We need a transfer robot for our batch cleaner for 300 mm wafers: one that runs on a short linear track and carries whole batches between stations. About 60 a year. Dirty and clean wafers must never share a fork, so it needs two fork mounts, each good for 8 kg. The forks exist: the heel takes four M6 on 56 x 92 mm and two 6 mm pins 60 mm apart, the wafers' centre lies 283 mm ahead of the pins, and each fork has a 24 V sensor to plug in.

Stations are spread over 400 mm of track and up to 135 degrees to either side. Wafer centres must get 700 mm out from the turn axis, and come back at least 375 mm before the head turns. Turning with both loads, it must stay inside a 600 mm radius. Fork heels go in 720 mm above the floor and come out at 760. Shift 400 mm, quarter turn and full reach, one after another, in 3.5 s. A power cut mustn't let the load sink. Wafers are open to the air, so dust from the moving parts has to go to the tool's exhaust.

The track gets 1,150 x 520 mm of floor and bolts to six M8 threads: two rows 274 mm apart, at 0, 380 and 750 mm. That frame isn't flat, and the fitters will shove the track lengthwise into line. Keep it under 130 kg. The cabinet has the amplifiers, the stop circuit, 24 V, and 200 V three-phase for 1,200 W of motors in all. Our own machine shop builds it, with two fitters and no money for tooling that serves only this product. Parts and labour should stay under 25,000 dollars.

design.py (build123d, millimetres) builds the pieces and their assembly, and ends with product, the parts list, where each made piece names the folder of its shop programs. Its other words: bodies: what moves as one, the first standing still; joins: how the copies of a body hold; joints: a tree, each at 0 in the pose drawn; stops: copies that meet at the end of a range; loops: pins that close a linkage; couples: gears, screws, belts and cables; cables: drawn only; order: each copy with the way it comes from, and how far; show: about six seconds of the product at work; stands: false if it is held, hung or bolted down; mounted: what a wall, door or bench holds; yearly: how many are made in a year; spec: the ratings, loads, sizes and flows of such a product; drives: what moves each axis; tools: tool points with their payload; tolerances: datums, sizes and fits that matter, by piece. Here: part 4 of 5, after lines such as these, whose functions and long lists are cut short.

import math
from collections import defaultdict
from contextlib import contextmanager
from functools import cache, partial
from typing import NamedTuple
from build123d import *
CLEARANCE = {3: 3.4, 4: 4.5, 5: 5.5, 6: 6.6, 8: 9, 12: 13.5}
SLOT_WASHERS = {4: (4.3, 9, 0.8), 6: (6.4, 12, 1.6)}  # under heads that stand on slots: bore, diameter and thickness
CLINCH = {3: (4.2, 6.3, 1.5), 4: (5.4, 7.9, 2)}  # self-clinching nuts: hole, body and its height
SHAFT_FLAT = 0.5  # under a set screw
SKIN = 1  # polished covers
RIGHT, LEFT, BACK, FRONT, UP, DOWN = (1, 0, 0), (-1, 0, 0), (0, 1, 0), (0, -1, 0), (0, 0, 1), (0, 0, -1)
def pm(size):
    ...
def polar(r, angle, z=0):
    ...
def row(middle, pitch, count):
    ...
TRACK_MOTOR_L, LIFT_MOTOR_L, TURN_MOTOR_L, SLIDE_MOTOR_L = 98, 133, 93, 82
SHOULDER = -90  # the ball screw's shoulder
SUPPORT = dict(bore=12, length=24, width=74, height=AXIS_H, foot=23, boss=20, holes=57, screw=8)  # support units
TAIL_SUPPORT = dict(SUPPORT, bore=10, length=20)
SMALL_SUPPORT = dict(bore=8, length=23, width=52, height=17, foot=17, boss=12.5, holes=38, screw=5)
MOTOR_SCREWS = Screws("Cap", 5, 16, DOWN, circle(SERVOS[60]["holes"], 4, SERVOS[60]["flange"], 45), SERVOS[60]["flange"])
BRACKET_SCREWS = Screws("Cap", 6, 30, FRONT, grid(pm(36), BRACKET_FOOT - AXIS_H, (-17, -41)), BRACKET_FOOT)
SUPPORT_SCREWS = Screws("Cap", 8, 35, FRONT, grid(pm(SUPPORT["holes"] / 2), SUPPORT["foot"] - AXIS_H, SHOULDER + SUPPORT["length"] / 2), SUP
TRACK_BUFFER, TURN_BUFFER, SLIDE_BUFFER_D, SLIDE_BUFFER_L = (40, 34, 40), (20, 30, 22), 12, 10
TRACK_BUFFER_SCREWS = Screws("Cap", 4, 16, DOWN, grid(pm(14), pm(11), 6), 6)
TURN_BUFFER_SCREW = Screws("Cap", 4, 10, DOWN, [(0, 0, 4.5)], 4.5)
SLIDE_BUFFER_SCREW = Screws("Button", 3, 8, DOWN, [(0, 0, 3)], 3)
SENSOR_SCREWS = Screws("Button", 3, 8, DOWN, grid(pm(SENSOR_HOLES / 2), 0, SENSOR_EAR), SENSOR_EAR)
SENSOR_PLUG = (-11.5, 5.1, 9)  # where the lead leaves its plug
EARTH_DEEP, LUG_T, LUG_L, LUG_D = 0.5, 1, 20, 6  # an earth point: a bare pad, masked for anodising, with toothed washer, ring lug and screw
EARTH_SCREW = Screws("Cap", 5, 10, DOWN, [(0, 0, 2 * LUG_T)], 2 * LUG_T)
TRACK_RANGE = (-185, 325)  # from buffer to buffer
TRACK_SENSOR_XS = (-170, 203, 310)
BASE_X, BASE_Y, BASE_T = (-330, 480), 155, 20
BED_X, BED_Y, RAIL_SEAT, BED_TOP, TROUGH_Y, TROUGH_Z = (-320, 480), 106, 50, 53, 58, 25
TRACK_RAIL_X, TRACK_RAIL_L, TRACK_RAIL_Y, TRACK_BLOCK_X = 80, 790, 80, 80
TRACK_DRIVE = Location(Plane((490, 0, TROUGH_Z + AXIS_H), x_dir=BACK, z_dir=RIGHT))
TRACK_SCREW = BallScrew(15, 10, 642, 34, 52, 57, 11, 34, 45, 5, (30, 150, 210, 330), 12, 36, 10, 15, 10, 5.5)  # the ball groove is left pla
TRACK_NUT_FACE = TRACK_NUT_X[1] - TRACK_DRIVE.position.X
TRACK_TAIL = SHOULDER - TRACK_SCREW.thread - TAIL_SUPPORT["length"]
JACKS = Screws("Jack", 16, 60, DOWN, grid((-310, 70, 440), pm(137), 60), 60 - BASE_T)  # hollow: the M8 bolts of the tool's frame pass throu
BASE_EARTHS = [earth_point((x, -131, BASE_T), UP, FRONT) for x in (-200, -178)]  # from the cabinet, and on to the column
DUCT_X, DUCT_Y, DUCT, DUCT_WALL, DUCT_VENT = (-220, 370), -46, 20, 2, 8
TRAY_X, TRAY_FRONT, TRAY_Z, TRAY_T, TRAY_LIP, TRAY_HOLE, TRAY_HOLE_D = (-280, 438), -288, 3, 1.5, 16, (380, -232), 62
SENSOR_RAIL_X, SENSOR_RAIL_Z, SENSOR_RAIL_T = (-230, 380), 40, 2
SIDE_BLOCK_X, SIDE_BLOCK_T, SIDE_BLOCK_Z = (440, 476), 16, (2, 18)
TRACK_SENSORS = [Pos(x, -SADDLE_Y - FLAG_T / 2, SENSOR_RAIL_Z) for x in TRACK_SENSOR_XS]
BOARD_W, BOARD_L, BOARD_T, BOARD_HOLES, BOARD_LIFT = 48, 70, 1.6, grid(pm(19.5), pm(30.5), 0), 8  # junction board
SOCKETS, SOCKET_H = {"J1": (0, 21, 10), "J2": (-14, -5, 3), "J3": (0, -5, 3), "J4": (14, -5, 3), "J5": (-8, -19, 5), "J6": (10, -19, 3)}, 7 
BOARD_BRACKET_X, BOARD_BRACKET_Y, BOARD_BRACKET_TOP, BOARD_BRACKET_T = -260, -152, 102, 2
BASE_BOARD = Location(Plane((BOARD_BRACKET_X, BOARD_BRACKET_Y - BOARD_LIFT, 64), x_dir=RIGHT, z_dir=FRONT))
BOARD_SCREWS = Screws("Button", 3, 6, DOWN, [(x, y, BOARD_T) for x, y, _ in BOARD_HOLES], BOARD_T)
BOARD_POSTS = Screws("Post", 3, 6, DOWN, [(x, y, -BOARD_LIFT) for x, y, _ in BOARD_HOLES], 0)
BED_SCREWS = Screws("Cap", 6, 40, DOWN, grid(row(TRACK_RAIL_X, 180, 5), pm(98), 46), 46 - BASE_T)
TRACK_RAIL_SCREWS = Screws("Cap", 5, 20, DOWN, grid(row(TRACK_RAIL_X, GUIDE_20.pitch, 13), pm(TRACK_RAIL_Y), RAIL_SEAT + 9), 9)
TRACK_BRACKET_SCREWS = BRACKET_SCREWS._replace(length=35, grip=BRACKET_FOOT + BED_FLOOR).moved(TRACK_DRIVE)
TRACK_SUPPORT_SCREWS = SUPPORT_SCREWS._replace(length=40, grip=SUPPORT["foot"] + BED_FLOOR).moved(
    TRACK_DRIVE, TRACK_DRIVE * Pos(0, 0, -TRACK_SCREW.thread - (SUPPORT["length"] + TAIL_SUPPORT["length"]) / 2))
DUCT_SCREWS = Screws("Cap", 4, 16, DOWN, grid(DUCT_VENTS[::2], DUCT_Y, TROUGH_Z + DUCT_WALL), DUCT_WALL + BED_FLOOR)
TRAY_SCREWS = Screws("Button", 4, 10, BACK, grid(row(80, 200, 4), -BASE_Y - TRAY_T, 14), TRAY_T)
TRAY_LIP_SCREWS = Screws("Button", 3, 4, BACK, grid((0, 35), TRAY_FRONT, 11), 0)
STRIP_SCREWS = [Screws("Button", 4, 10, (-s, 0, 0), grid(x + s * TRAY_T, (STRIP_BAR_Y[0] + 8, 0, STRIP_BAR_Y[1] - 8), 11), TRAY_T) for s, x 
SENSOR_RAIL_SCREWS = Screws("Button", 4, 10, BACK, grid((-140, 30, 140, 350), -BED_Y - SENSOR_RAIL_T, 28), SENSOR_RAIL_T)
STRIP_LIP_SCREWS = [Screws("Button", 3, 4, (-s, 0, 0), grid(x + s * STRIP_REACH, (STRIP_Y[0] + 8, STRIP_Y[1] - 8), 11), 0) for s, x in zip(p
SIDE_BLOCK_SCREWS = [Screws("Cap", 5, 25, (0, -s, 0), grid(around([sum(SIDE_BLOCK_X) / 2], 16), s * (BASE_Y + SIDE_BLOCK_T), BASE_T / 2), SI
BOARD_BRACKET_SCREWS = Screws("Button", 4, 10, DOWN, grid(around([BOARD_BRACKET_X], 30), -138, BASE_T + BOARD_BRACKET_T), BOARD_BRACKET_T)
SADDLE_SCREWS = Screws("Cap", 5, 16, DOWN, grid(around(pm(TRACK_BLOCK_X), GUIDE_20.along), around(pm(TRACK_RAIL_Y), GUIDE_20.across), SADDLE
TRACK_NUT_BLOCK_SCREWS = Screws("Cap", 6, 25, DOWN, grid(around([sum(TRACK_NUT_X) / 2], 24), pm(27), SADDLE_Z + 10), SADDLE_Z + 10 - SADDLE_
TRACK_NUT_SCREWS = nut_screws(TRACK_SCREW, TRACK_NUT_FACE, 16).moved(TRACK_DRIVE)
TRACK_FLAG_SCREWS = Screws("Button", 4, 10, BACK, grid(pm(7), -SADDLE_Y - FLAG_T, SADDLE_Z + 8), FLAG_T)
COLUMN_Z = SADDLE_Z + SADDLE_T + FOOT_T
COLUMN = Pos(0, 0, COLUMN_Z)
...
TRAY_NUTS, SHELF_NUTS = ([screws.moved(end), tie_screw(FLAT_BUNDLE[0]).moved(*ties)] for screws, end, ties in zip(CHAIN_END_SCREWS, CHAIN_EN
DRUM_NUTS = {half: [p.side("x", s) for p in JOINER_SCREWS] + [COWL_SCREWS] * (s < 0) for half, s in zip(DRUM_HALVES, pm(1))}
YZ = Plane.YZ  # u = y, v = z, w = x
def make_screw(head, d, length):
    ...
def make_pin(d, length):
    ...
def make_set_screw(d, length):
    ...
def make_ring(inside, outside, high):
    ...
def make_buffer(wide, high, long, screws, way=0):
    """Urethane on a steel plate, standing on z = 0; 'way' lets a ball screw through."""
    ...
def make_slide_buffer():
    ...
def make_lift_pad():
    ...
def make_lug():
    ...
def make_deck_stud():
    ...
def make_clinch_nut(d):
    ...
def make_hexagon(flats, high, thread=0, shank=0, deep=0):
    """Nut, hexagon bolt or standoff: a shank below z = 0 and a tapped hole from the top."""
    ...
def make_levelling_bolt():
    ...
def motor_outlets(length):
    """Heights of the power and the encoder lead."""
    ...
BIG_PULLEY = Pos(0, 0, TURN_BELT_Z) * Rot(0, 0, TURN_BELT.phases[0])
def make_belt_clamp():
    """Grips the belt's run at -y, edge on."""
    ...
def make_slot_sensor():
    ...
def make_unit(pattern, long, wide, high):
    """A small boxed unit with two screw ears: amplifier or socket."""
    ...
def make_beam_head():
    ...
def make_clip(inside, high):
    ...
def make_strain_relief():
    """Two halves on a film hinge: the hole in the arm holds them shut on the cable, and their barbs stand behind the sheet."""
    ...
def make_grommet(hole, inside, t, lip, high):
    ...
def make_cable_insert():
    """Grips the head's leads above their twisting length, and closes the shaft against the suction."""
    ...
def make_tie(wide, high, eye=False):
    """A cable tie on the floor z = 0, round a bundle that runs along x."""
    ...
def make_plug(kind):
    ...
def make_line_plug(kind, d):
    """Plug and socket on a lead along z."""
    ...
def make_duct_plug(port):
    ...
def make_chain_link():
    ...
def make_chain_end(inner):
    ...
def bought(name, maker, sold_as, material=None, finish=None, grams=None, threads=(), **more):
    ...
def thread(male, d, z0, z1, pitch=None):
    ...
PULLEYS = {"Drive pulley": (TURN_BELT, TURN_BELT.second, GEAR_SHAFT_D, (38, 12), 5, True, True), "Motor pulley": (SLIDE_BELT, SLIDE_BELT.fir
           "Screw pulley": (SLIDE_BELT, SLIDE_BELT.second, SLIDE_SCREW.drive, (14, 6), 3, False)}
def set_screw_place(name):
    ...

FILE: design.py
bought("Belt clamp", make_belt_clamp, "timing belt clamp HTD 3M, 9 mm", "aluminium", "aluminium", 15)
URETHANE = "#d8b050 plastic"
bought("Track buffer", partial(make_buffer, *TRACK_BUFFER, TRACK_BUFFER_SCREWS, TRACK_SCREW.d + 4), "urethane buffer 90 Shore A for a support unit, 40 x 34 x 40, on a steel plate", "TPU", "black plastic", 60)
bought("Turn buffer", partial(make_buffer, *TURN_BUFFER, TURN_BUFFER_SCREW), "urethane buffer 90 Shore A, 20 x 30 x 22, on a steel plate", "TPU", "black plastic", 20)
bought("Slide buffer", make_slide_buffer, "urethane buffer 90 Shore A, 12 x 10, counterbored, with steel washer", "TPU", URETHANE, 1.5)
bought("Lift pad", make_lift_pad, "self-adhesive urethane strip 80 Shore A, 68 x 9 x 6", "TPU", URETHANE, 4)
for (name, sizes), grams in zip(GROMMETS.items(), (1, 2.5)):
    bought(name, partial(make_grommet, *sizes), "rubber grommet {} x {}, {} mm panel".format(*sizes), "rubber", "black rubber", grams, flexible=True)
bought("Cable insert", make_cable_insert, "slit sealing insert 64 x 8 for nine cables", "rubber", "black rubber", 28, flexible=True)
for d in CLINCH:  # harder than the 304 sheet that they are pressed into
    bought(f"Clinch nut M{d}", partial(make_clinch_nut, d), f"CLINCH M{d}", "precipitation-hardened stainless steel A286", "stainless steel")
bought("Slot sensor", make_slot_sensor, "slotted photo sensor, 5 mm gap, 24 V 20 mA, with keyed plug", "PC", "black plastic", 4)
bought("Beam head", make_beam_head, "through-beam sensor head 4 x 20 with lead, sender or receiver", "stainless steel", "stainless steel", 2)
bought("Beam amplifier", partial(make_unit, AMP_SCREWS, 56, 16, 15), "photo sensor amplifier for one head, 24 V 40 mA", "PC", "black plastic", 22)
bought("Fork socket", partial(make_unit, FORK_SOCKET_SCREWS, 19, 12, 10), "keyed socket, 5 poles, 24 V, with screw ears", "PA6-GF30", "white plastic", 5)
bought("Cable clip", partial(make_clip, 3.2, 3.5), "nylon cable clip 3, screw M3", "PA6", "white plastic", 0.4)
bought("Loop clip", partial(make_clip, FORK_CABLE_D - FORK_CABLE_SQUEEZE, LOOP_CLIP_H), f"nylon cable clip {FORK_CABLE_D}, screw M3", "PA6", "white plastic", 0.5)
bought("Strain relief", make_strain_relief, f"nylon snap-in strain relief bush for a {FORK_CABLE_D} mm cable, {GROMMET_HOLE} mm hole, {ARM_T} mm panel", "PA6", "black plastic", 0.5)
for name, bundle, eye in [("Cable tie", PAIR[::-1], False), ("Motor tie", (60.4, 60.4), False), ("Bundle tie", HEAD_BUNDLE, True), ("Mounted tie", PAIR, True), ("Long mounted tie", FLAT_BUNDLE, True)]:
    bought(name, partial(make_tie, *bundle, eye), f"nylon cable tie 4.4 x {round(2 * sum(bundle) + 40, -1)}{', with screw eye' * eye}", "PA6", "white plastic", flexible=True)
for kind, (_, _, poles, rating, _) in PLUG_KINDS.items():
    bought(f"{kind} plug", partial(make_plug, kind), f"keyed {kind.lower()} cable plug, {poles} poles, {rating}", "PA6-GF30", "black plastic", 14)
bought("Earth lug", make_lug, "ring terminal M5 for 2.5 mm2", "copper", "tinned copper", 1.5)
bought("Toothed washer", partial(make_ring, 5.3, 10, LUG_T), "serrated lock washer DIN 6798 A 5.3", "stainless steel", "stainless steel", 0.3)
bought("Deck stud", make_deck_stud, "shoulder screw M3, shoulder 4 x 1.2, low head", "stainless steel", "stainless steel", 1, [thread(True, DECK_STUDS.d, 0, -DECK_STUDS.length)])
bought("Duct plug", partial(make_duct_plug, False), "ribbed square tube plug 20 x 2", "HDPE", "grey plastic", 4)
bought("Duct port", partial(make_duct_plug, True), "ribbed square tube plug 20 x 2 with push-in fitting 6", "HDPE", "white plastic", 6)
CHAIN_NAME = "cable chain 90 x 28, pitch 40, with end brackets"
bought("Chain link", make_chain_link, CHAIN_NAME, "PA6-GF30", "black plastic", 28)
bought("Chain fixed end", partial(make_chain_end, False), CHAIN_NAME, "PA6-GF30", "black plastic", 24)
bought("Chain moving end", partial(make_chain_end, True), CHAIN_NAME, "PA6-GF30", "black plastic", 24)
bought("Levelling bolt", make_levelling_bolt, "hollow levelling screw M16 x 60, bore 9, hexagon 24", "stainless steel", "stainless steel", 100, [thread(True, JACKS.d, 0, -JACKS.length)])
bought("Levelling nut", partial(make_hexagon, 24, 14.8, 16, 0, 14.8), "ISO4032 M16", finish="stainless steel")
bought("Nut M5", partial(make_hexagon, 8, 4.7, 5, 0, 4.7), "ISO4032 M5", finish="stainless steel")
bought("Washer M5", partial(make_ring, 5.3, 10, 1), "ISO7089 M5", finish="stainless steel")
bought("Washer M12", partial(make_ring, 13, 24, WASHER_T), "ISO7089 M12", finish="stainless steel")
for d, sizes in SLOT_WASHERS.items():
    bought(f"Washer M{d}", partial(make_ring, *sizes), f"ISO7089 M{d}", finish="stainless steel")
bought("Clamp collar", partial(make_ring, CLEARANCE[5], 10, 4), "spacer sleeve 10 x 5.5 x 4", "stainless steel", "stainless steel", 2)
bought("Spine spacer", partial(make_ring, CLEARANCE[3], 6, SPINE_Z[0] - TIER_H - SKIN), "spacer sleeve 6 x 3.4 x 6", "stainless steel", "stainless steel", 1)
bought("Anchor sleeve", partial(make_ring, CLEARANCE[3], 7, SLEEVE_H), "spacer sleeve 7 x 3.4 x 12", "stainless steel", "stainless steel", 3)
bought("Disc post", partial(make_ring, CLEARANCE[8], DISC_POST_D, DISC_POST_H), "spacer sleeve 22 x 9 x 64", "aluminium", "aluminium", 55)

for name, posts, flats, high, grams in [("Board standoff", BOARD_POSTS, 5.5, BOARD_LIFT, 2), ("Tie post", TIE_POST, 5.5, TIE_POST_H, 4)]:
    deep = 2 * posts.d
    bought(name, partial(make_hexagon, flats, high, posts.d, posts.length, deep), f"hexagon standoff M{posts.d} x {high}, male and female", "stainless steel", "stainless steel", grams,
           [thread(True, posts.d, 0, -posts.length), thread(False, posts.d, high, high - deep)])

# ---------------------------------------------------------------- where each copy goes, in the order of assembly
# Set screws, lock nuts and the idlers' nuts go in with thread-locking compound.
# Cap and button screws are bought with a dry locking patch on one side of the thread, since many clamp only thin sheet; the bare side keeps metal contact.
LOCK_PATCH = "with nylon patch DIN 267-28"
PLACES, BODIES, JOINS, STEPS = defaultdict(list), defaultdict(list), [], [[]]
HERE = Location()


def pointing(frame, way):
    return [round(v, 6) for v in (Location((0, 0, 0), frame.orientation) * Pos(way)).position]


def copy_of(name, body, place):
    PLACES[name].append(place)
    BODIES[body].append(f"{name}-{len(PLACES[name])}")
    return BODIES[body][-1]


def put(name, body, frame=HERE, *places, come=UP, travel=150):
    """One step: copies of a piece at places in a frame, brought from the way 'come' of that frame."""
    names = [copy_of(name, body, frame * p) for p in places or [HERE]]
    STEPS[-1].append({"put": names, "from": pointing(frame, come), "travel": travel})
    return names if len(places) > 1 else names[0]


def put_belt(name, body, place):
    STEPS[-1].append({"put": [copy_of(name, body, place)], "in_place": "wound"})  # a limp loop is laid round its pulley
    return BODIES[body][-1]


def put_unit(frame, *parts, come=UP, travel=150):
    """The parts of one bought unit, each (piece, body) or (piece, body, place)."""
    names = [copy_of(name, body, frame * (place[0] if place else HERE)) for name, body, *place in parts]
    STEPS[-1].append({"put": names, "from": pointing(frame, come), "travel": travel})
    return names


def screw_in(body, frame, *patterns):
    for p in patterns:
        if p.head == "Dowel":
            name, places = f"Dowel {p.d}x{p.length}", p.places()
            bought(name, partial(make_pin, p.d, p.length), f"ISO2338 {p.d}x{p.length}", finish="stainless steel")
        else:
            name, places = f"{p.head} screw M{p.d}x{p.length}", [f * Rot(180, 0, 0) for f in p.places()]
            bought(name, partial(make_screw, p.head, p.d, p.length), f"{'ISO4762' if p.head == 'Cap' else 'ISO7380'} M{p.d}x{p.length} {LOCK_PATCH}", finish="stainless steel")
        names = put(name, body, frame, *places, come=tuple(-Vector(p.way)), travel=p.length + 10)
    return names if len(places) > 1 else [names]


def fit(name, body, frame, *patterns, come=UP, travel=150):
    """A piece and its screws."""
    copy = put(name, body, frame, come=come, travel=travel)
    screw_in(body, frame, *patterns)
    return copy


def under_heads(name, body, frame, pattern, high):
    """Washers or sleeves on the shanks of a pattern."""
    return put(name, body, frame, *pattern.places(high), come=tuple(-Vector(pattern.way)), travel=40)


@contextmanager
def aside(group, frame=HERE, come=UP, travel=200):
    STEPS.append([])
    yield
    steps = STEPS.pop()
    STEPS[-1] += [{"group": group, "steps": steps}, {"put": [f"@{group}"], "from": pointing(frame, come), "travel": travel}]


def pressed(copies, into):
    JOINS.extend([c, into, "press"] for c in copies)


def clinched(name, body, frame, t, *patterns, come=UP, travel=150, place=HERE):
    """A piece of sheet, with nuts pressed into its far face on the bench."""
    with aside(f"{name.lower()} {len(PLACES[name]) + 1}", frame, come, travel):
        sheet = put(name, body, frame, place)
        for p in patterns:
            pressed(put(f"Clinch nut M{p.d}", body, frame, *p.places(p.grip + t), come=p.way, travel=4), sheet)


def dowelled(name, body, frame, dowels):
    """A piece whose dowels are pressed in on the bench, where an anvil backs it."""
    with aside(f"{name.lower()} {len(PLACES[name]) + 1} with dowels", frame, travel=150):
        piece = put(name, body, frame)
        pressed(screw_in(body, frame, dowels), piece)
    return piece


def flat_toward(wheel, frame):
    """Turns a shaft in 'frame' until its flat faces the wheel's set screw."""
    x, y, _ = pointing(frame.inverse() * wheel, BACK)
    return Rot(0, 0, math.degrees(math.atan2(y, x)))


def guideway(name, fixed, moving, rails, screws, frame, offsets, length):
    """Two rails, pushed against their shoulders and screwed down; their blocks run on from the +x end, nipples outward."""
    for rail in rails:
        put(f"{name} rail", fixed, frame * rail)
    screw_in(fixed, frame, screws)
    for x in offsets:
        for rail in rails:
            put(f"{name} guide block", moving, frame * rail, Pos(x, 0, 0) * Rot(0, 0, 180 * (x == min(offsets))), come=RIGHT, travel=length / 2 - x + 60)


def support_unit(name, fixed, turning, frame, come, buffer=None):
    """A support unit goes onto its journal; the track's bring their buffers with them."""
    unit = (name, fixed), (f"{name} bearing", turning)
    if not buffer:
        return put_unit(frame, *unit, come=come, travel=80)[1]
    with aside(f"{name.lower()} with buffer", frame, come, 130):
        _, rings = put_unit(frame, *unit)
        fit("Track buffer", fixed, frame * buffer, TRACK_BUFFER_SCREWS)
    return rings


def ball_screw(name, size, fixed, moving, turning, frame, shoulder, nut, block_frame, flange_screws, turn=HERE, buffer=None):
    """Screw, nut, nut block and fixed support, built up on the bench."""
    support, lock = ("Fixed support", "Lock nut") if size is SUPPORT else ("Small fixed support", "Small lock nut")
    screw, nut_copy = put_unit(frame, (f"{name} screw", turning, shoulder * turn), (f"{name} nut", moving, nut))
    block_copy = put(f"{name} nut block", moving, block_frame, come=pointing(block_frame.inverse() * frame * nut, DOWN), travel=450)
    screw_in(moving, block_frame, flange_screws)
    support_unit(support, fixed, turning, frame * shoulder, UP, buffer)
    put(lock, turning, frame * shoulder, Pos(0, 0, size["length"]), travel=60)
    return screw, nut_copy, block_copy


def servo_drive(name, fixed, turning, frame, screw, bracket_screws, bracket_frame):
    coupling = put("Coupling", turning, frame, travel=40)
    put("Motor bracket", fixed, frame, come=BACK)
    screw_in(fixed, bracket_frame, bracket_screws)
    motor = put_unit(frame, (f"{name} motor", fixed), (f"{name} rotor", turning), travel=60)
    screw_in(fixed, frame, MOTOR_SCREWS)
    JOINS.extend([[coupling, screw, "clamp"], [coupling, motor[1], "clamp"]])
    return motor


def pulley(name, body, frame, flat=0, belt=None):
    """A pulley and its set screw; a driving pulley brings its belt (piece, body, place) with it."""
    _, _, shaft, (hub_d, _), d, *_ = PULLEYS[name]
    if belt:
        with aside(f"{name.lower()} {len(PLACES[name]) + 1} with belt", frame, travel=110):
            fitted = put(name, body, frame), put_belt(*belt)
    else:
        fitted = put(name, body, frame, travel=60)
    set_screw(d, (hub_d - shaft) // 2, body, frame * set_screw_place(name) * Pos(0, 0, -flat))
    return fitted


def set_screw(d, length, body, place):
    bought(f"Set screw M{d}x{length}", partial(make_set_screw, d, length), f"ISO4026 M{d}x{length}")
    put(f"Set screw M{d}x{length}", body, place, travel=length + 4)


def board(body, frame):
    put("Board standoff", body, frame, *[Pos(p) for p in BOARD_POSTS.at], travel=20)
    fit("Junction board", body, frame, BOARD_SCREWS, travel=20)


def sensors(body, frame, places):
    put("Slot sensor", body, frame, *places, come=pointing(places[0], UP), travel=30)
    screw_in(body, frame, SENSOR_SCREWS.moved(*places))


def slide_buffers(body, frame, pairs):
    """Two at each end of a carriage. Gives one of each pair."""
    return [[fit("Slide buffer", body, frame * place, SLIDE_BUFFER_SCREW, travel=20) for place in pair][0] for pair in pairs]


def earth(body, frame, *points):
    for name, lift in (("Toothed washer", 0), ("Earth lug", LUG_T)):
        put(name, body, frame, *[p * Pos(0, 0, lift) for p in points], come=pointing(points[0], UP), travel=20)
    screw_in(body, frame, EARTH_SCREW.moved(*points))


JOINTS, COUPLES, STOPS, DRIVES, TOOLS = [], [], [], [], []


def joint(name, kind, on, frame, way, span=None, moves=None, **more):
    JOINTS.append({"name": name, "type": kind, "on": on, "moves": moves or name, "at": tuple(frame.position), "axis": pointing(frame, way), **({"range": list(span)} if span else {}), **more})


def screw_couple(follows, drive, screw, parts, sign):
    COUPLES.append({"follows": follows, "drive": drive, "ratio": sign * 360 / screw.lead, "between": list(parts[:2]), "unit": True})


def stop_pair(name, span, moving, fixed):
    STOPS.extend({"joint": name, "at": at, "between": [a, b]} for at, a, b in zip(span, moving, fixed))


def build_track():
    put("Base plate", "frame")
    earth("frame", HERE, *BASE_EARTHS)
    for x, y, z in JACKS.at:
        with aside(f"levelling bolt at {x}, {y}", travel=60):
            put("Levelling bolt", "frame", Pos(x, y, z))
            put("Levelling nut", "frame", Pos(x, y, BASE_T), come=DOWN, travel=40)
    for s, screws in zip(pm(1), SIDE_BLOCK_SCREWS):
        put("Side block", "frame", HERE, Pos(0, (s - 1) / 2 * (2 * BASE_Y + SIDE_BLOCK_T), 0), come=(0, s, 0))
        screw_in("frame", HERE, screws)
    for end, name in enumerate(("Left end strip", "Right end strip")):
        clinched(name, "frame", HERE, TRAY_T, STRIP_LIP_SCREWS[end], come=(LEFT, RIGHT)[end])
        screw_in("frame", HERE, STRIP_SCREWS[end], STRIP_LIP_SCREWS[end])
    clinched("Chain tray", "frame", HERE, TRAY_T, *TRAY_NUTS, TRAY_LIP_SCREWS, come=FRONT)
    screw_in("frame", HERE, TRAY_SCREWS, TRAY_LIP_SCREWS)
    with aside("bed"):
        put("Track bed", "frame")
        clinched("Sensor rail", "frame", HERE, SENSOR_RAIL_T, SENSOR_SCREWS.moved(*TRACK_SENSORS), come=FRONT)
        screw_in("frame", HERE, SENSOR_RAIL_SCREWS)
    screw_in("frame", HERE, BED_SCREWS)
    sensors("frame", HERE, TRACK_SENSORS)
    guideway("Track", "frame", "saddle", [Pos(TRACK_RAIL_X, y, RAIL_SEAT) * Rot(0, 0, 180) for y in pm(TRACK_RAIL_Y)], TRACK_RAIL_SCREWS, HERE,
             [TRACK_RAIL_X + x for x in pm(TRACK_BLOCK_X)], TRACK_RAIL_L)
    with aside("duct"):
        duct = put("Suction duct", "frame")
        pressed([put(name, "frame", Location(Plane((x, DUCT_Y, TROUGH_Z + DUCT / 2), x_dir=UP, z_dir=way)), travel=30) for name, x, way in zip(("Duct port", "Duct plug"), DUCT_X, (LEFT, RIGHT))], duct)
    screw_in("frame", HERE, DUCT_SCREWS)
    with aside("track screw"):
        parts = ball_screw("Track", SUPPORT, "frame", "saddle", "track screw", TRACK_DRIVE, Pos(0, 0, SHOULDER), Pos(0, 0, TRACK_NUT_FACE), HERE, TRACK_NUT_SCREWS, buffer=Rot(180, 0, 0))
        pressed([support_unit("Tail support", "frame", "track screw", TRACK_DRIVE * Pos(0, 0, TRACK_TAIL), DOWN, Pos(0, 0, TAIL_SUPPORT["length"]))], parts[0])
    screw_in("frame", HERE, TRACK_SUPPORT_SCREWS)
    motor = servo_drive("Track", "frame", "track screw", TRACK_DRIVE, parts[0], TRACK_BRACKET_SCREWS, HERE)
    stop_pair("track", TRACK_RANGE, [parts[2], parts[1]], ["Track buffer-2", "Track buffer-1"])
    with aside("saddle"):
        saddle = put("Saddle", "saddle")
        pressed(screw_in("saddle", COLUMN, FOOT_DOWELS), saddle)
        fit("Track flag", "saddle", HERE, TRACK_FLAG_SCREWS, come=FRONT)
    screw_in("saddle", HERE, SADDLE_SCREWS)
    fit("Track shim", "saddle", HERE, TRACK_NUT_BLOCK_SCREWS, come=RIGHT, travel=180)
    clinched("Board bracket", "frame", HERE, BOARD_BRACKET_T, BOARD_POSTS.moved(BASE_BOARD))
    screw_in("frame", HERE, BOARD_BRACKET_SCREWS)
    board("frame", BASE_BOARD)
    joint("track", "slide", "frame", Pos(0, TRACK_RAIL_Y, RAIL_SEAT + 10), RIGHT, TRACK_RANGE, "saddle")
    joint("track screw", "hinge", "frame", TRACK_DRIVE * Pos(0, 0, SHOULDER), UP)
    screw_couple("track screw", "track", TRACK_SCREW, parts, -1)
    # 1.27 N m on a lead of 10; 100 kg at 2 m/s2 and the wipers take 250 N.
    DRIVES.append({"joint": "track", "by": motor, "rated": 700, "peak": 2100, "speed": 500})


def build_column():
    with aside("column", travel=60):
        wall = put("Column wall", "saddle", COLUMN)
        rails = [Location(Plane((x, WALL_Y[1], LIFT_RAIL_Z), x_dir=UP, z_dir=BACK)) for x in pm(LIFT_RAIL_X)]
        guideway("Lift", "saddle", "lift", rails, LIFT_RAIL_SCREWS, COLUMN, [z - LIFT_RAIL_Z for z in LIFT_BLOCK_ZS], LIFT_RAIL_L)
        bars = [fit("Lift stop", "saddle", COLUMN * place, LIFT_STOP_SCREWS, come=BACK) for place in LIFT_STOPS]
        stops = [put("Lift pad", "saddle", COLUMN * place, travel=20) for place in LIFT_STOPS]
        JOINS.extend([pad, bar, "glue"] for pad, bar in zip(stops, bars))
        with aside("lift screw", come=BACK):
            parts = ball_screw("Lift", SUPPORT, "saddle", "lift", "lift screw", COLUMN, LIFT_DRIVE * Pos(0, 0, SHOULDER), LIFT_NUT, COLUMN, LIFT_NUT_SCREWS)
        screw_in("saddle", COLUMN * LIFT_DRIVE, SUPPORT_SCREWS)
        motor = servo_drive("Lift", "saddle", "lift screw", COLUMN * LIFT_DRIVE, parts[0], BRACKET_SCREWS, COLUMN * LIFT_DRIVE)
        for s, dowel, screws in zip(pm(1), WALL_DOWELS, WALL_SCREWS):
            pressed(screw_in("saddle", COLUMN, dowel), wall)
            put("Gusset", "saddle", LEFT_GUSSET if s < 0 else COLUMN, come=(s, 0, 0))
            under_heads("Washer M12", "saddle", COLUMN, screws, 0)
            screw_in("saddle", COLUMN, screws)
        fit("Foot plate", "saddle", COLUMN, GUSSET_FOOT_SCREWS, come=DOWN)
    screw_in("saddle", COLUMN, FOOT_SCREWS)
    earth("saddle", LEFT_GUSSET, *GUSSET_EARTHS)
    for cap in CAPS:
        fit("Rail cap", "saddle", COLUMN * cap, CAP_SCREWS)
    fit("Access cover", "saddle", COLUMN, ACCESS_SCREWS, come=FRONT)
    clinched("Chain shelf", "saddle", HERE, SHELF_T, *SHELF_NUTS, come=FRONT, place=COLUMN)
    screw_in("saddle", COLUMN, SHELF_SCREWS)
    with aside("lift carriage", come=BACK, travel=300):
        put("Back plate", "lift", COLUMN)
        sensors("lift", COLUMN, LIFT_SENSORS)
        board("lift", COLUMN * LIFT_BOARD)
        fit("Window plate", "lift", COLUMN, SIDE_PLATE_SCREWS.side("x", -1), come=BACK)
        earth("lift", COLUMN, *CARRIAGE_EARTHS)
        fit("Side plate", "lift", COLUMN, SIDE_PLATE_SCREWS.side("x", 1), come=BACK)
    screw_in("lift", COLUMN, LIFT_BLOCK_SCREWS)
    fit("Lift shim", "lift", COLUMN, LIFT_NUT_BLOCK_SCREWS, travel=330)
    fit("Lift flag", "saddle", COLUMN, LIFT_FLAG_SCREWS, come=BACK, travel=220)
    put("Tie post", "lift", COLUMN, TIE_POST.places()[0] * Rot(180, 0, 0), come=LEFT, travel=20)
    joint("lift", "slide", "saddle", COLUMN * Pos(LIFT_RAIL_X, WALL_Y[1] + 10, LIFT_RAIL_Z), UP, LIFT_RANGE)
    joint("lift screw", "hinge", "saddle", COLUMN * LIFT_DRIVE * Pos(0, 0, SHOULDER), UP)
    screw_couple("lift screw", "lift", LIFT_SCREW, parts, -1)
    stop_pair("lift", LIFT_RANGE, [parts[2]] * 2, stops)
    # 1.27 N m on a lead of 4, limited to twice that; carriage, head and both payloads weigh 790 N and turn the screw back with a third of the brake's torque.
    DRIVES.append({"joint": "lift", "by": motor, "rated": 1650, "peak": 3300, "speed": 200, "brake": True})

def build_turn():
    dowelled("Turn base", "lift", TURN, HOUSING_DOWELS)
    screw_in("lift", TURN, TURN_BASE_SCREWS)
    with aside("turn housing"):
        put("Turn housing", "lift", TURN)
        put_unit(TURN * Pos(0, 0, BEARING_Z[0]), ("Turn bearing outer ring", "lift"), ("Turn bearing inner ring", "head"))
        fit("Outer clamp ring", "lift", TURN, OUTER_RING_SCREWS)
        put("Hollow shaft", "head", TURN)
        fit("Inner clamp ring", "head", TURN, INNER_RING_SCREWS, come=DOWN)
        large = put("Turn pulley", "head", TURN, BIG_PULLEY)
        screw_in("head", TURN, PULLEY_SCREWS)
    screw_in("lift", TURN, HOUSING_SCREWS)
    with aside("geared motor", come=DOWN, travel=110):
        put("Gear plate", "lift", TURN)
        keyed = Rot(0, 0, TURN_BELT.phases[1] % (360 / TURN_BELT.second) - 96)
        gear = put_unit(TURN * GEARHEAD, ("Gearhead", "lift"), ("Gearhead output", "turn pulley", keyed), ("Gearhead input", "turn rotor"), come=DOWN)
        screw_in("lift", TURN * GEARHEAD, GEAR_SCREWS)
        motor = put_unit(TURN * TURN_MOTOR, ("Turn motor", "lift"), ("Turn rotor", "turn rotor"), travel=50)
        screw_in("lift", TURN * TURN_MOTOR, MOTOR_SCREWS)
        JOINS.append([gear[2], motor[1], "clamp"])
    under_heads("Washer M6", "lift", TURN, MOTOR_PLATE_SCREWS, 0)
    screw_in("lift", TURN, MOTOR_PLATE_SCREWS)
    small, belt = pulley("Drive pulley", "turn pulley", TURN * Pos(GEAR_X, 0, TURN_BELT_Z) * keyed, belt=("Turn belt", "lift", TURN * Pos(0, 0, TURN_BELT_Z)))
    fit("Tension plate", "lift", TURN, TENSION_SCREWS, TENSION_BOLT, come=RIGHT)
    fit("Limit flag", "head", TURN, LIMIT_FLAG_SCREWS)
    board("lift", TURN * TURN_BOARD)
    for half, screws in DRUM_SCREWS.items():
        clinched(f"Drum {half}", "lift", TURN, DRUM_T, *DRUM_NUTS[half])
        screw_in("lift", TURN, screws)
    put("Drum grommet", "lift", TURN * Location(YZ) * Pos(0, DRUM_LEAD_Z, -DRUM_R), come=DOWN, travel=15)
    for half in HALVES:
        fit("Drum joiner", "lift", TURN * half, JOINER_SCREWS[1], come=BACK, travel=30)
    fit("Cable cowl", "lift", TURN, COWL_SCREWS, come=LEFT)
    fit("Drive hood", "lift", TURN, *HOOD_SCREWS)
    put("Disc post", "lift", TURN, *[Pos(x, y, HOUSING_Z[1]) for x, y, _ in DISC_SCREWS.at])
    with aside("disc"):
        disc = put("Disc", "lift", TURN)
        pressed(screw_in("lift", TURN * STOP_BLOCK, STOP_DOWELS), disc)
        sensors("lift", TURN, LIMIT_SENSORS)
        for half in HALVES:
            put("Rim band", "lift", TURN * half * Rot(0, 0, 90 + RIM_GAP / 2), come=BACK, travel=160)
        screw_in("lift", TURN, *RIM_SCREWS)
    screw_in("lift", TURN, DISC_SCREWS)
    with aside("stop block"):
        put("Stop block", "lift", TURN * STOP_BLOCK)
        for place in TURN_BUFFERS:
            fit("Turn buffer", "lift", TURN * STOP_BLOCK * place, TURN_BUFFER_SCREW, travel=40)
    screw_in("lift", TURN * STOP_BLOCK, STOP_BLOCK_SCREWS)
    sensors("lift", TURN, [HOME_SENSOR])
    dowelled("Hub", "head", TURN, HEAD_DOWEL.moved(Pos(0, 0, HUB_Z[1])))
    screw_in("head", TURN, HUB_SCREWS)
    fit("Origin strap", "lift", TURN, STRAP_SCREWS, come=LEFT)
    fit("Rear cover", "lift", COLUMN, REAR_SCREWS, come=BACK)
    fit("Cable guard", "lift", COLUMN, GUARD_SCREWS, come=BACK)
    joint("turn", "hinge", "lift", TURN * Pos(0, 0, sum(BEARING_Z) / 2), UP, TURN_RANGE, "head")
    joint("turn pulley", "hinge", "lift", TURN * GEARHEAD, UP)
    joint("turn rotor", "hinge", "lift", TURN * GEARHEAD * Pos(0, 0, -GEAR_L), UP)
    COUPLES.append({"follows": "turn pulley", "drive": "turn", "between": [small, large], "belt": belt})
    COUPLES.append({"follows": "turn rotor", "drive": "turn pulley", "ratio": TURN_RATIO, "between": [gear[2], gear[1]], "unit": True})
    # 0.64 N m through 33:1 and 3:1. The amplifier limits the peak to 1050 N in the belt, which bears 1290.
    # The head with both loads drawn in has 4.2 kg m2 and takes 33 N m to reach its speed in 0.4 s; a buffer takes all its energy.
    DRIVES.append({"joint": "turn", "by": motor, "rated": 45, "peak": 75, "speed": 180})


def build_slide(r, half):
    """Rails, screw and carriage of one slide on the head plate."""
    slide, stage, turning = half * SLIDE, f"stage {r}", f"screw {r}"
    guideway("Slide", "head", stage, [Pos(0, y, HEAD_T) for y in pm(SLIDE_RAIL_Y)], SLIDE_RAIL_SCREWS, slide, SLIDE_BLOCK_XS, SLIDE_RAIL_L)
    sensors("head", slide, SLIDE_SENSORS)
    board("head", half * HEAD_BOARD)
    with aside(f"slide screw {r}"):
        parts = ball_screw("Slide", SMALL_SUPPORT, "head", stage, turning, slide * SLIDE_DRIVE, HERE, Pos(0, 0, SLIDE_NUT_FACE), slide, SLIDE_NUT_SCREWS, flat_toward(SLIDE_WHEELS[1], SLIDE_DRIVE))
        pressed([support_unit("Small tail support", "head", turning, slide * SLIDE_DRIVE * Pos(0, 0, SLIDE_TAIL), DOWN)], parts[0])
    screw_in("head", slide, SLIDE_SUPPORT_SCREWS)
    with aside(f"carriage {r}"):
        carriage = put("Slide carriage", stage, slide)
        buffers = slide_buffers(stage, slide, SLIDE_BUFFERS)
        for s, side, dowels, screws in zip(pm(1), ("Outer", "Inner"), BLADE_DOWELS, BLADE_SCREWS):
            pressed(screw_in(stage, slide, dowels), carriage)
            clinched(f"{side} stage blade", stage, slide, BLADE_T, STAGE_SCREWS.side("y", s), come=(0, s, 0))
            screw_in(stage, slide, screws)
        fit("Slide flag", stage, slide, SLIDE_FLAG_SCREWS, come=FRONT)
    screw_in(stage, slide, RUNNER_SCREWS)
    fit("Slide shim", stage, slide, SLIDE_NUT_BLOCK_SCREWS, come=RIGHT, travel=130)
    joint(f"reach {r}", "slide", "head", slide * Pos(SLIDE_BLOCK_XS[1], SLIDE_RAIL_Y, HEAD_T + 8), RIGHT, SLIDE_RANGE, stage)
    joint(turning, "hinge", "head", slide * SLIDE_DRIVE, UP)
    screw_couple(turning, f"reach {r}", SLIDE_SCREW, parts, 1)
    stop_pair(f"reach {r}", SLIDE_RANGE, buffers, ["End plate-1", "End plate-2"][::1 if r == "R2" else -1])


def build_slide_drive(r, half):
    """End plate, motor and belt of one slide."""
    slide, turning = half * SLIDE, f"screw {r}"
    fit("End plate", "head", half, END_SCREWS, come=LEFT)
    with aside(f"slide motor {r}", slide, come=LEFT):
        put("Slide motor plate", "head", slide)
        motor = put_unit(slide * SLIDE_MOTOR, ("Slide motor", "head"), ("Slide rotor", f"rotor {r}", flat_toward(SLIDE_WHEELS[0], SLIDE_MOTOR)), travel=50)
        screw_in("head", slide * SLIDE_MOTOR, SLIDE_MOTOR_SCREWS)
    under_heads("Washer M4", "head", slide, SLIDE_PLATE_SCREWS, 0)
    screw_in("head", slide, SLIDE_PLATE_SCREWS)
    driven = pulley("Screw pulley", turning, slide * SLIDE_WHEELS[1], SHAFT_FLAT)
    driving, belt = pulley("Motor pulley", f"rotor {r}", slide * SLIDE_WHEELS[0], SHAFT_FLAT, ("Motor belt", "head", slide * SLIDE_BELT_AT))
    fit("Belt cover", "head", half, BELT_COVER_SCREWS, come=LEFT)
    joint(f"rotor {r}", "hinge", "head", slide * SLIDE_MOTOR, DOWN)
    COUPLES.append({"follows": f"rotor {r}", "drive": turning, "between": [driving, driven], "belt": belt})
    # At the stage; the fork has half the force and twice the speed. The amplifier limits the peak to 0.32 N m for the doubling belt; full load at 2.5 m/s2 takes 100 N.
    DRIVES.append({"joint": f"reach {r}", "by": motor, "rated": 180, "peak": 320, "speed": 250})


def build_underside(r, half):
    with aside(f"sensor bracket {r}", half, come=FRONT):
        put("Sensor bracket", "head", half)
        fit("Bracket foot", "head", half, MAST_SCREWS, come=DOWN)
        fit("Beam holder", "head", half, HOLDER_SCREWS, come=LEFT, travel=30)
        put("Beam head", "head", half * BEAM, travel=25)
        set_screw(3, 4, "head", half * BEAM * EYE_SET_SCREW)
        put("Cable clip", "head", half, *[Location(Plane(p.position, x_dir=BACK, z_dir=LEFT)) for p in CLIP_SCREWS.places(CLIP_SCREWS.grip)], come=LEFT, travel=20)
        screw_in("head", half, CLIP_SCREWS)
    screw_in("head", half, MAST_FOOT_SCREWS)
    fit("Beam amplifier", "head", half * AMPLIFIER, AMP_SCREWS)
    fit("Amplifier cover", "head", half, AMP_COVER_SCREWS, come=DOWN)
    put("Big grommet", "head", half, Pos(LEAD_HOLE), travel=25)
    fit("Lead cover", "head", half, LEAD_COVER_SCREWS, come=DOWN)
    fit("Cover stay", "head", half, STAY_SCREWS, come=DOWN)


def build_stage(r, half):
    """Deck, stage, doubling belt and fork mount of one slide."""
    slide, stage, fork = half * SLIDE, f"stage {r}", f"fork {r}"
    put("Deck stud", "head", half, *[Pos(p) for p in DECK_STUDS.at], travel=15)
    fit("Deck edge", "head", half, DECK_EDGE_SCREWS)
    fit("Side cover", "head", half, SIDE_COVER_SCREWS)
    fit("Hatch", "head", half, HATCH_SCREWS, come=LEFT)
    fit("Belt anchor", "head", slide, ANCHOR_SCREWS, come=RIGHT)
    with aside(f"stage floor {r}"):
        put("Stage floor", stage, slide)
        idlers = [put_unit(slide * place, ("Idler", f"{end} idler {r}", Rot(0, 0, phase)), ("Idler stud", stage))[0] for end, place, phase in zip(("rear", "front"), IDLERS, LONG_BELT.phases)]
        for name, below in [("Washer M5", 0), ("Nut M5", 1)]:
            put(name, stage, slide, *IDLER_STUDS.places(IDLER_STUDS.grip + below), come=DOWN, travel=20)
    screw_in(stage, slide, STAGE_SCREWS)
    fit("Deck", "head", half, DECK_SCREWS, come=LEFT, travel=520)
    under_heads("Anchor sleeve", "head", slide, ANCHOR_CLAMP_SCREWS, CLAMP_SCREWS.grip)
    anchored = put("Belt clamp", "head", slide * ANCHOR_CLAMP)
    screw_in("head", slide, ANCHOR_CLAMP_SCREWS)
    guideway("Fork", stage, fork, [Pos(FORK_RAIL_X, y, STAGE_Z[1]) for y in pm(FORK_RAIL_Y)], FORK_RAIL_SCREWS, slide, [x - FORK_RAIL_X for x in FORK_BLOCK_XS], FORK_RAIL_L)
    belt = put_belt("Doubling belt", stage, slide * IDLERS[0])
    with aside(f"fork carriage {r}"):
        carriage = put("Fork carriage", fork, slide)
        carried = fit("Belt clamp", fork, slide * FORK_CLAMP, CLAMP_SCREWS)
        buffers = slide_buffers(fork, slide, FORK_BUFFERS)
        for s, side, dowel, screws in zip(pm(1), ("Outer", "Inner"), FORK_BLADE_DOWELS, FORK_BLADE_SCREWS):
            pressed(screw_in(fork, slide, dowel), carriage)
            clinched(f"{side} fork blade", fork, slide, FORK_BLADE_T, SEAT_SCREWS.side("y", s), come=(0, s, 0))
            screw_in(fork, slide, screws)
    screw_in(fork, slide, FORK_RUNNER_SCREWS)
    ends = [put("Stage end", stage, slide, end, come=way) for end, way in zip(STAGE_ENDS, (LEFT, RIGHT))]
    screw_in(stage, slide, *STAGE_END_SCREWS)
    fit("Stage top", stage, slide, STAGE_TOP_SCREWS.moved(*STAGE_ENDS), come=LEFT, travel=460)
    fit("Stage side", stage, slide, STAGE_SIDE_SCREWS.moved(*STAGE_ENDS))
    seat = dowelled("Fork seat", fork, slide, FORK_PINS)
    screw_in(fork, slide, SEAT_SCREWS)
    fit("Fork pad", fork, slide, FORK_PAD_SCREWS)
    fit("Fork clamp", fork, slide, FORK_HEEL_SCREWS)
    under_heads("Clamp collar", fork, slide, FORK_BOLTS, 0)
    screw_in(fork, slide, FORK_BOLTS)
    fit("Fork socket", fork, slide * FORK_SOCKET, FORK_SOCKET_SCREWS)
    joint(fork, "slide", stage, slide * Pos(FORK_BLOCK_XS[1], FORK_RAIL_Y, STAGE_Z[1] + 6), RIGHT, SLIDE_RANGE)
    for end, place in zip(("rear", "front"), IDLERS):
        joint(f"{end} idler {r}", "hinge", stage, slide * place, UP)
    # The head holds one run of the doubling belt and the fork carriage the other, so the carriage moves on the stage as far as the stage moves on the head.
    COUPLES.append({"follows": fork, "drive": f"reach {r}", "ratio": 1, "between": [carried, anchored], "belt": belt})
    COUPLES.append({"follows": f"rear idler {r}", "drive": fork, "ratio": -360 / (LONG_BELT.first * LONG_BELT.pitch), "between": [idlers[0], carried], "belt": belt})
    COUPLES.append({"follows": f"front idler {r}", "drive": f"rear idler {r}", "between": idlers[::-1], "belt": belt})
    stop_pair(fork, SLIDE_RANGE, buffers, ends)
    TOOLS.append({"on": seat, "at": tuple((slide * Pos(LOAD_X, 0, FORK_CLAMP_TOP)).position), "payload_kg": 8})


def build_head():
    sides = [(r, HEAD * half) for r, half in zip(("R2", "R1"), HALVES)]
    with aside("head"):
        plate = put("Head plate", "head", HEAD)
        with aside("dog", come=DOWN, travel=30):
            dog = put("Turn dog", "head", HEAD * DOG)
            pressed(screw_in("head", HEAD * DOG, DOG_DOWELS), dog)
        screw_in("head", HEAD * DOG, DOG_SCREW)
        earth("head", HEAD, HEAD_EARTH)
        fit("Home flag", "head", HEAD * HOME_FLAG, HOME_FLAG_SCREWS, come=DOWN)
        for phase in (build_underside, build_slide, build_slide_drive):
            for r, half in sides:
                phase(r, half)
    screw_in("head", HEAD, HEAD_SCREWS)
    pressed([put("Cable insert", "head", HEAD, travel=30)], plate)
    fit("Middle deck", "head", HEAD, MIDDLE_DECK_SCREWS)
    for r, half in sides:
        build_stage(r, half)
    for _, half in sides:
        under_heads("Spine spacer", "head", half, SPINE_SCREWS, SPINE_FLOOR)
    with aside("spine"):
        put("Spine floor", "head", HEAD)
        fit("Partition", "head", HEAD, PARTITION_SCREWS)
        for _, half in sides:
            fit("Spine end", "head", half, SPINE_END_SCREWS)
    for r, half in sides:
        screw_in("head", half, SPINE_SCREWS)
        put("Loop clip", "head", half, Pos(*LOOP_CLIP_SCREW.at[0][:2], SPINE_BED) * Rot(0, 0, 90), travel=20)
        screw_in("head", half, LOOP_CLIP_SCREW)
        arm = fit("Cable arm", f"fork {r}", half * SLIDE, ARM_SCREWS)
        JOINS.append([put("Strain relief", f"fork {r}", half * SLIDE * Location(YZ) * Pos(*ARM_EYE, ARM_X[0]), travel=15), arm, "snap"])
    put("Spine cover", "head", HEAD)
    for _, half in sides:
        screw_in("head", half, SPINE_TOP_SCREWS, SPINE_FLAP_SCREWS, SPINE_FOOT_SCREW)


LINK_BODIES = [f"link {k + 1}" for k in range(len(LINKS))]

def build_chain():
    for name, body, end, screws in zip(("Chain fixed end", "Chain moving end"), ("frame", "saddle"), CHAIN_ENDS, CHAIN_END_SCREWS):
        fit(name, body, end, screws, travel=60)
    STEPS[-1] += [{"put": [copy_of("Chain link", body, place)], "in_place": "opened"} for body, place in zip(LINK_BODIES, LINKS)]
    for on, body, pin, angle, before in zip(["frame", *LINK_BODIES], LINK_BODIES, CHAIN_PINS, LINK_ANGLES, [0, *LINK_ANGLES]):
        joint(body, "hinge", on, Pos(pin), FRONT, (before - angle, before - angle + 45), limp=True)


for build in (build_track, build_column, build_turn, build_head, build_chain):
    build()

# ---------------------------------------------------------------- harness
# Supply, all from the tool's cabinet, which is left out:
#   200 V three-phase, 10 A, through a two-channel stop relay and its contactor to five servo amplifiers; the stop button opens the contactor and drops the brake.
#   24 V, 2 A: the lift brake (0.3 A, from the lift amplifier's brake output) and five junction boards, each behind a 0.5 A fuse that resets itself.
# Track and lift motors: 400 W amplifiers, good for 2.8 A rated, 8.4 A peak, 4 x 0.75 mm2. Turn motor: 200 W amplifier, 1.5 A, 4.5 A peak, 4 x 0.5 mm2.
# Slide motors: 100 W amplifiers, 0.9 A, 2.7 A peak, 4 x 0.3 mm2. Each absolute encoder has a shielded cable of its own to its amplifier (5 V, serial).
# Every axis has a board: J1 to the controller's inputs, J2 and J4 its limit sensors, J3 its home sensor. Each sensor's lead has a plug at both ends.
# On the slides' boards J5 serves the fork socket and J6 the beam amplifier, whose lead climbs the sensor bracket; one head sends, the other receives.
# Earth: a green and yellow lead of 2.5 mm2 runs from the cabinet to the base and on to the column, the lift carriage and the head plate, each end on a screw of its own.
#   Threads and seats are masked for anodising, so the screws bond the tray, the shelf and the covers. The fourth core of each motor cable earths the motor.
# The head's leads are robot cable for 180 degrees of twist a metre; they have 1.1 m between the insert and the tie at the window, which makes 140.
# Three tubes lead to the tool's exhaust, from the track's duct and from the two halves of the head.
CABLES, PLUGS, LINE_PLUGS = [], [], []
PALE, GREY, GREEN = "#d9d8b0 plastic", "#3c3f4a rubber", "#7fae2e plastic"
THIN, SIGNAL_D = 2.4, 4  # sensor leads, and the cables of the lift's and the turn's board
COIL_X, COIL_Y, COIL_Z, COIL_R, COIL_DRIFT = -339, -70, 124, 115, 30
PLUG_YS = (3, 84, 148)
PLUG_SPOTS = [(x, y) for y, count in zip(PLUG_YS, (5, 5, 7)) for x in row(-365, 10, count)]
FLANK_X = -WALL_X - GUSSET_T - LAYER  # the bundle on the left gusset
SHELF_RUN, TRAY_RUN = COLUMN_Z + SHELF_Z + LAYER + 1, TRAY_Z + TRAY_T + LAYER + 1
SERVICE_LOOP = [(0, 0, 240), (0, 0, 35), (0, 78, 35), (-62, 78, 60), (-62, -42, 95), (35, -42, 130), (35, 62, 165), (-45, 62, 195), (-50, -10, 215)]  # in the lift carriage


def run(body, frame, radius, *corners):
    """Points and directions along straights that are joined by bends."""
    points = [(frame * Pos(p)).position for p in corners]
    legs = [b - a for a, b in zip(points, points[1:])]
    way = [(points[0], legs[0])]
    for k, (before, after) in enumerate(zip(legs, legs[1:]), 1):
        room = min(before.length / (1 + (k > 1)), after.length / (1 + (k < len(legs) - 1)))
        lead = min(radius * math.tan(math.radians(before.get_angle(after)) / 2), room)
        way += [(points[k] - before.normalized() * lead, before), (points[k] + after.normalized() * lead, after)]
    way.append((points[-1], legs[-1]))
    way = [w for w, later in zip(way, [*way[1:], None]) if not later or (w[0] - later[0]).length > 1]
    return [[body, [round(v, 2) for v in p], [round(v, 3) for v in d.normalized()]] for p, d in way]


def via(body, frame, point, heading):
    return run(body, frame, 0, point, Vector(point) + Vector(heading).normalized() * 2)[:1]


def cable(d, way, finish="black rubber"):
    CABLES.append({"d": d, "finish": finish, "through": way})


def line_plug(kind, d, way, frame, a, b, finish="black rubber"):
    """A motor's own lead ends in a plug half way between a and b, so that the motor comes off without the harness. Gives the rest of the way."""
    name, body, heading, middle = f"{kind} line plug {d}", way[0][0], Vector(b) - Vector(a), (Vector(a) + Vector(b)) / 2
    place = frame * Location(Plane(middle, x_dir=max((heading.cross(Vector(v)) for v in (RIGHT, UP)), key=lambda v: round(v.length / heading.length, 1)), z_dir=heading))
    k = min(range(1, len(way)), key=lambda k: sum(math.dist(w[1], tuple(place.position)) for w in way[k - 1:k + 1]) - math.dist(way[k - 1][1], way[k][1]))
    cable(d, way[:k] + via(body, place, (0, 0, -4), UP), finish)
    _, _, poles, rating, colour = PLUG_KINDS[kind]
    bought(name, partial(make_line_plug, kind, d), f"keyed {kind.lower()} plug and socket for a {d} mm lead, {poles} poles, {rating}", "PA6-GF30", f"{colour} plastic", d)
    LINE_PLUGS.append((name, body, place))
    return via(body, place, (0, 0, 4), UP) + way[k:]


def socket(frame, name, rise=0):
    return tuple((frame * Pos(*SOCKETS[name][:2], BOARD_T + SOCKET_H + rise)).position)


def off_sensor(sensor, out=0):
    return tuple((sensor * Pos(SENSOR_PLUG) * Pos(-out, 0, 0)).position)


def off_lug(point, out=0):
    return tuple((point * Pos(LUG_L + out, 0, LUG_T + LUG_D / 2)).position)


def outlet(frame, size, length, which, out=0, aside=0):
    return tuple((frame * Pos(-size / 2 - 5 - out, aside, motor_outlets(length)[which])).position)


def spare_length(start, kind):
    """From a point by the base, heading -x, once round the coil to a plug or a lug on the floor; a tube (no kind) ends bare."""
    k = sum(any(p[1][0] < COIL_X for p in c["through"]) for c in CABLES)
    x, radius = COIL_X - LAYER * (k % 5) * 0.8, COIL_R - LAYER * (k // 5) - 2 * (k % 2)
    way = run("frame", HERE, 24, start, (x, start[1], start[2]), (x, max(start[1] + 50, COIL_Y - 20), COIL_Z - radius))[:-1]
    for a in range(45, 361, 45):
        rise, along, _ = polar(radius, a)
        way += via("frame", HERE, (x - COIL_DRIFT * a / 360, COIL_Y + along, COIL_Z - rise), (0, rise, along))
    if not kind:
        return way + via("frame", HERE, (x - COIL_DRIFT, PLUG_YS[1] - 20, 40), BACK)
    x, y = PLUG_SPOTS[len(PLUGS)]
    PLUGS.append(("Earth lug", Pos(x, y + LUG_L, 0.2) * Rot(0, 0, -90)) if kind == "Earth" else (f"{kind} plug", Pos(x, y, 0) * Rot(0, 0, 90)))
    over = [via("frame", HERE, (x, passed + along, 25 + 7 * (y - passed > 100)), BACK)[0] for passed in PLUG_YS if passed < y for along in (8, 28)]
    return way + over + via("frame", HERE, (x, y, 4), (0, 2, -1))  # it comes down to the plug, clear of the end strip's straps


def down_the_chain(lane, layer):
    """From the left gusset over the shelf and through the chain to the tray; lane 0 lies next to the column, layer 1 uppermost on the shelf."""
    y, up = row(0, -LANE_PITCH, LANES)[lane], (layer - 0.5) * LAYER
    x, z = FLANK_X - (1 - layer) * (LAYER + 1), SHELF_RUN + 14 - 7 * lane
    way = run("saddle", HERE, 24, (x, -135, z - 6), (x, CHAIN_Y + y, SHELF_RUN + up), *[(at.position.X, CHAIN_Y + y, SHELF_RUN + up) for at in SHELF_TIES])
    way += via("saddle", CHAIN_ENDS[1], (-20, y, up), RIGHT)
    for body, link in list(zip(LINK_BODIES, LINKS))[::-1]:
        way += via(body, link, (LINK_PITCH / 2, y, -up), LEFT)
    return way + via("frame", CHAIN_ENDS[0], (-30, y, -up), LEFT) + run("frame", HERE, 0, *[(at.position.X, CHAIN_Y + y, TRAY_RUN - up) for at in TRAY_TIES])


def to_the_cabinet(kind, d, way, lane, layer, finish="black rubber"):
    way = way + down_the_chain(lane, layer)
    _, y, z = way[-1][1]
    cable(d, way + spare_length((TRAY_X[0], y, z), kind), finish)


def hanging(lane, layer, y):
    """The slack loop between the lift carriage and the gusset."""
    x = FLANK_X - (1 - layer) * (LAYER + 1)
    return via("lift", HERE, (x, y, 285), DOWN) + via("saddle", HERE, (x, -85, SHELF_RUN - 6 - 7 * lane), FRONT)


def window(lane, layer):
    """A lead's way out of the carriage's side window and down to the tie."""
    flank, across, z = FLANK_X - (1 - layer) * (LAYER + 1), row(sum(WINDOW_Y) / 2, WINDOW_PITCH, 5)[lane - 1], WINDOW_Z[1] - 18 - layer * (LAYER + 1)
    return [(SERVICE_LOOP[-1][0], across, z), (flank, across, z), (flank, across, WINDOW_TIE.position.Z)]


def through_the_window(lane, layer, *inside):
    corners = window(lane, layer)
    return run("lift", COLUMN, 22, *inside, *corners)[:-1] + hanging(lane, layer, corners[0][1])


def service_loop(x, y):
    """The corners of a lead that keeps its place (x, y) in the head's bundle."""
    points, place = [Vector(p) for p in SERVICE_LOOP], Vector(x, y)
    legs, corners = [(b - a).normalized() for a, b in zip(points, points[1:])], [points[0] + place]
    for point, before, after in zip(points[1:], legs, legs[1:]):
        mitre = before + after
        corners.append(point + place - before * (place.dot(mitre) / before.dot(mitre)))
        place -= mitre * (2 * place.dot(mitre) / mitre.dot(mitre))
    return corners


def out_of_the_head(half, at, lane, layer):
    """Down the hollow shaft, once round the service loop and out of the side window."""
    x, y, _ = (half * Pos(*at)).position
    return via("head", HEAD, (x, y, -25), DOWN) + through_the_window(lane, layer, *service_loop(0.55 * x, 0.55 * y))


def wire_track():
    for which, (kind, d, x, high, z) in enumerate([("Power", 7, 506, BASE_T + 5.5, BASE_T + 4), ("Encoder", 6, 525, BASE_T + 19, BASE_T + 11)]):
        at, y = partial(outlet, TRACK_DRIVE, 60, TRACK_MOTOR_L, which), -116
        way = run("frame", HERE, 24, at(), at(25), (at()[0], y, high), (BASE_X[1] - 10, y, high), (BASE_X[1] - 50, y, z), (BASE_X[0] + 30, y, z))
        cable(d, line_plug(kind, d, way, HERE, (x + 1, y, high), (x - 1, y, high)) + spare_length((BASE_X[0] + 18, y, z + 2), kind))
    for k, (sensor, name) in enumerate(zip(TRACK_SENSORS, ("J2", "J3", "J4"))):
        (x, y, z), lane, end = sensor.position, SENSOR_RAIL_Z + 7.5 - 2.6 * k, socket(BASE_BOARD, name, 14 + 3 * (2 - k))
        along = dict.fromkeys((start - 46, y - 9, lane) for start in (x, TRACK_SENSOR_XS[0]))  # it crosses under the flag
        cable(THIN, run("frame", HERE, 8, off_sensor(sensor), off_sensor(sensor, 6), (x - 32, y + 4, z + 1.6), *along, (-228, y - 22, lane), (-228, end[1], lane), end, socket(BASE_BOARD, name)))
    top = socket(BASE_BOARD, "J1", 22)
    cable(6, run("frame", HERE, 18, socket(BASE_BOARD, "J1"), top, (top[0] - 30, top[1], 32), (BASE_X[0] + 20, top[1], 32))[:-1] + spare_length((BASE_X[0] + 15, top[1], 32), "Signal"))
    z = TROUGH_Z + DUCT / 2
    cable(6, run("frame", HERE, 18, (DUCT_X[0] - 14, DUCT_Y, z), (BASE_X[0] + 35, DUCT_Y, z)) + via("frame", HERE, (COIL_X - 12, DUCT_Y + 40, z + 10), (-1, 2, 0)) + via("frame", HERE, (COIL_X - 20, PLUG_YS[1] - 20, 40), BACK), PALE)


def wire_column():
    top = COLUMN_Z + WALL_H
    for kind, d, which, aside, z, y, lane, layer in [("Power", 7, 0, -3, top + 7, -92, 0, 0), ("Brake", 4, 0, 4, top + 13, -109, 0, 1), ("Encoder", 6, 1, 0, top + 19, -73, 1, 1)]:
        at, x = partial(outlet, COLUMN * LIFT_DRIVE, 60, LIFT_MOTOR_L, which, aside=aside), FLANK_X - (1 - layer) * (LAYER + 1)
        way = via("saddle", HERE, at(), LEFT) + via("saddle", HERE, (-58, WALL_Y[1] - 3, max(at()[2] - 12, top + CAP_H + d / 2 + 2)), (-0.6, -1, -0.4 - 0.5 * which)) + via("saddle", HERE, (-92, WALL_MID, z), LEFT)
        slant = (x - 6, y - 40, 330), (x, y, 250)
        way += run("saddle", HERE, 22, (-104, WALL_MID, z), (x - 14, WALL_MID, z), *slant, (x, y - 10, SHELF_RUN + 10 - 7 * lane), (x, -128, SHELF_RUN + 8 - 7 * lane))[:-1]
        to_the_cabinet(kind, d, line_plug(kind, d, way, HERE, *slant), lane, layer)
    for k, (sensor, name) in enumerate(zip(LIFT_SENSORS, ("J4", "J3", "J2"))):
        (x, y, z), (u, v, w) = off_sensor(sensor), socket(LIFT_BOARD, name, 12)
        lane = x - 12 + 3 * k
        cable(THIN, run("lift", COLUMN, 8, (x, y, z), (x, y, z + 5), (lane, y, z + 18), (lane, y, w - 48), (u, v, w - 25), (u, v, w), socket(LIFT_BOARD, name)))
    to_the_cabinet("Signal", SIGNAL_D, through_the_window(1, 0, socket(LIFT_BOARD, "J1"), socket(LIFT_BOARD, "J1", 40)), 1, 0)


def wire_turn():
    back = HOUSING_Y + 5.5
    for which, (kind, d, z, layer) in enumerate([("Power", 7, TURN_Z + 3, 1), ("Encoder", 6, TURN_Z + 14, 0)]):
        at, x, y = partial(outlet, TURN * TURN_MOTOR, 60, TURN_MOTOR_L, which), FLANK_X - (1 - layer) * (LAYER + 1), 30
        guarded = [(143 + 14 * which, back, level) for level in (316, 380)]
        way = run("lift", HERE, 22, at(), at(28 + 10 * which), guarded[0], (*guarded[0][:2], z), (HOUSING_X[0] - 14, back, z), (HOUSING_X[0] - 14, 65, z - 22), (x, y, 330), (x, y, 295))
        to_the_cabinet(kind, d, line_plug(kind, d, way[:-1], HERE, *guarded, GREY) + hanging(6, layer, y), 6, layer, GREY)
    low, wall, corner, z = DISC_TOP + 4, 5.5 - DRUM_R, -DRUM_FLAT, DRUM_LEAD_Z
    home = [off_sensor(HOME_SENSOR, 4), (*off_sensor(HOME_SENSOR, 16)[:2], low), (*DISC_HOLE, low), (*DISC_HOLE, z), (corner, wall, z), (wall, corner, z), (wall + 3, -3, z)]  # along the drum's wall
    lower, upper = ([off_sensor(sensor, 8), (wall + 12, aside, z + 2)] for sensor, aside in zip(LIMIT_SENSORS, (0, 3)))
    for sensor, inside, name in [(LIMIT_SENSORS[0], lower, "J2"), (HOME_SENSOR, home, "J3"), (LIMIT_SENSORS[1], upper, "J4")]:
        (u, v, w), aside = socket(TURN_BOARD, name, 9), inside[-1][1]
        cable(THIN, run("lift", TURN, 8, off_sensor(sensor), *inside, (u, aside, z), (u, v + aside, w + 18), (u, v, w), socket(TURN_BOARD, name)))
    x, y, z = socket(TURN_BOARD, "J1", 11)
    middle = (HOUSING_X[0] + COWL_X) / 2  # it leaves by the middle of the cowl's mouth
    way = run("lift", TURN, 11, socket(TURN_BOARD, "J1"), (x, y, z), (x, y, z - 22), (middle, y, 0), (FLANK_X, 39, -60), (FLANK_X, 39, -90))
    to_the_cabinet("Signal", SIGNAL_D, way[:-1] + hanging(7, 1, 39), 7, 1)
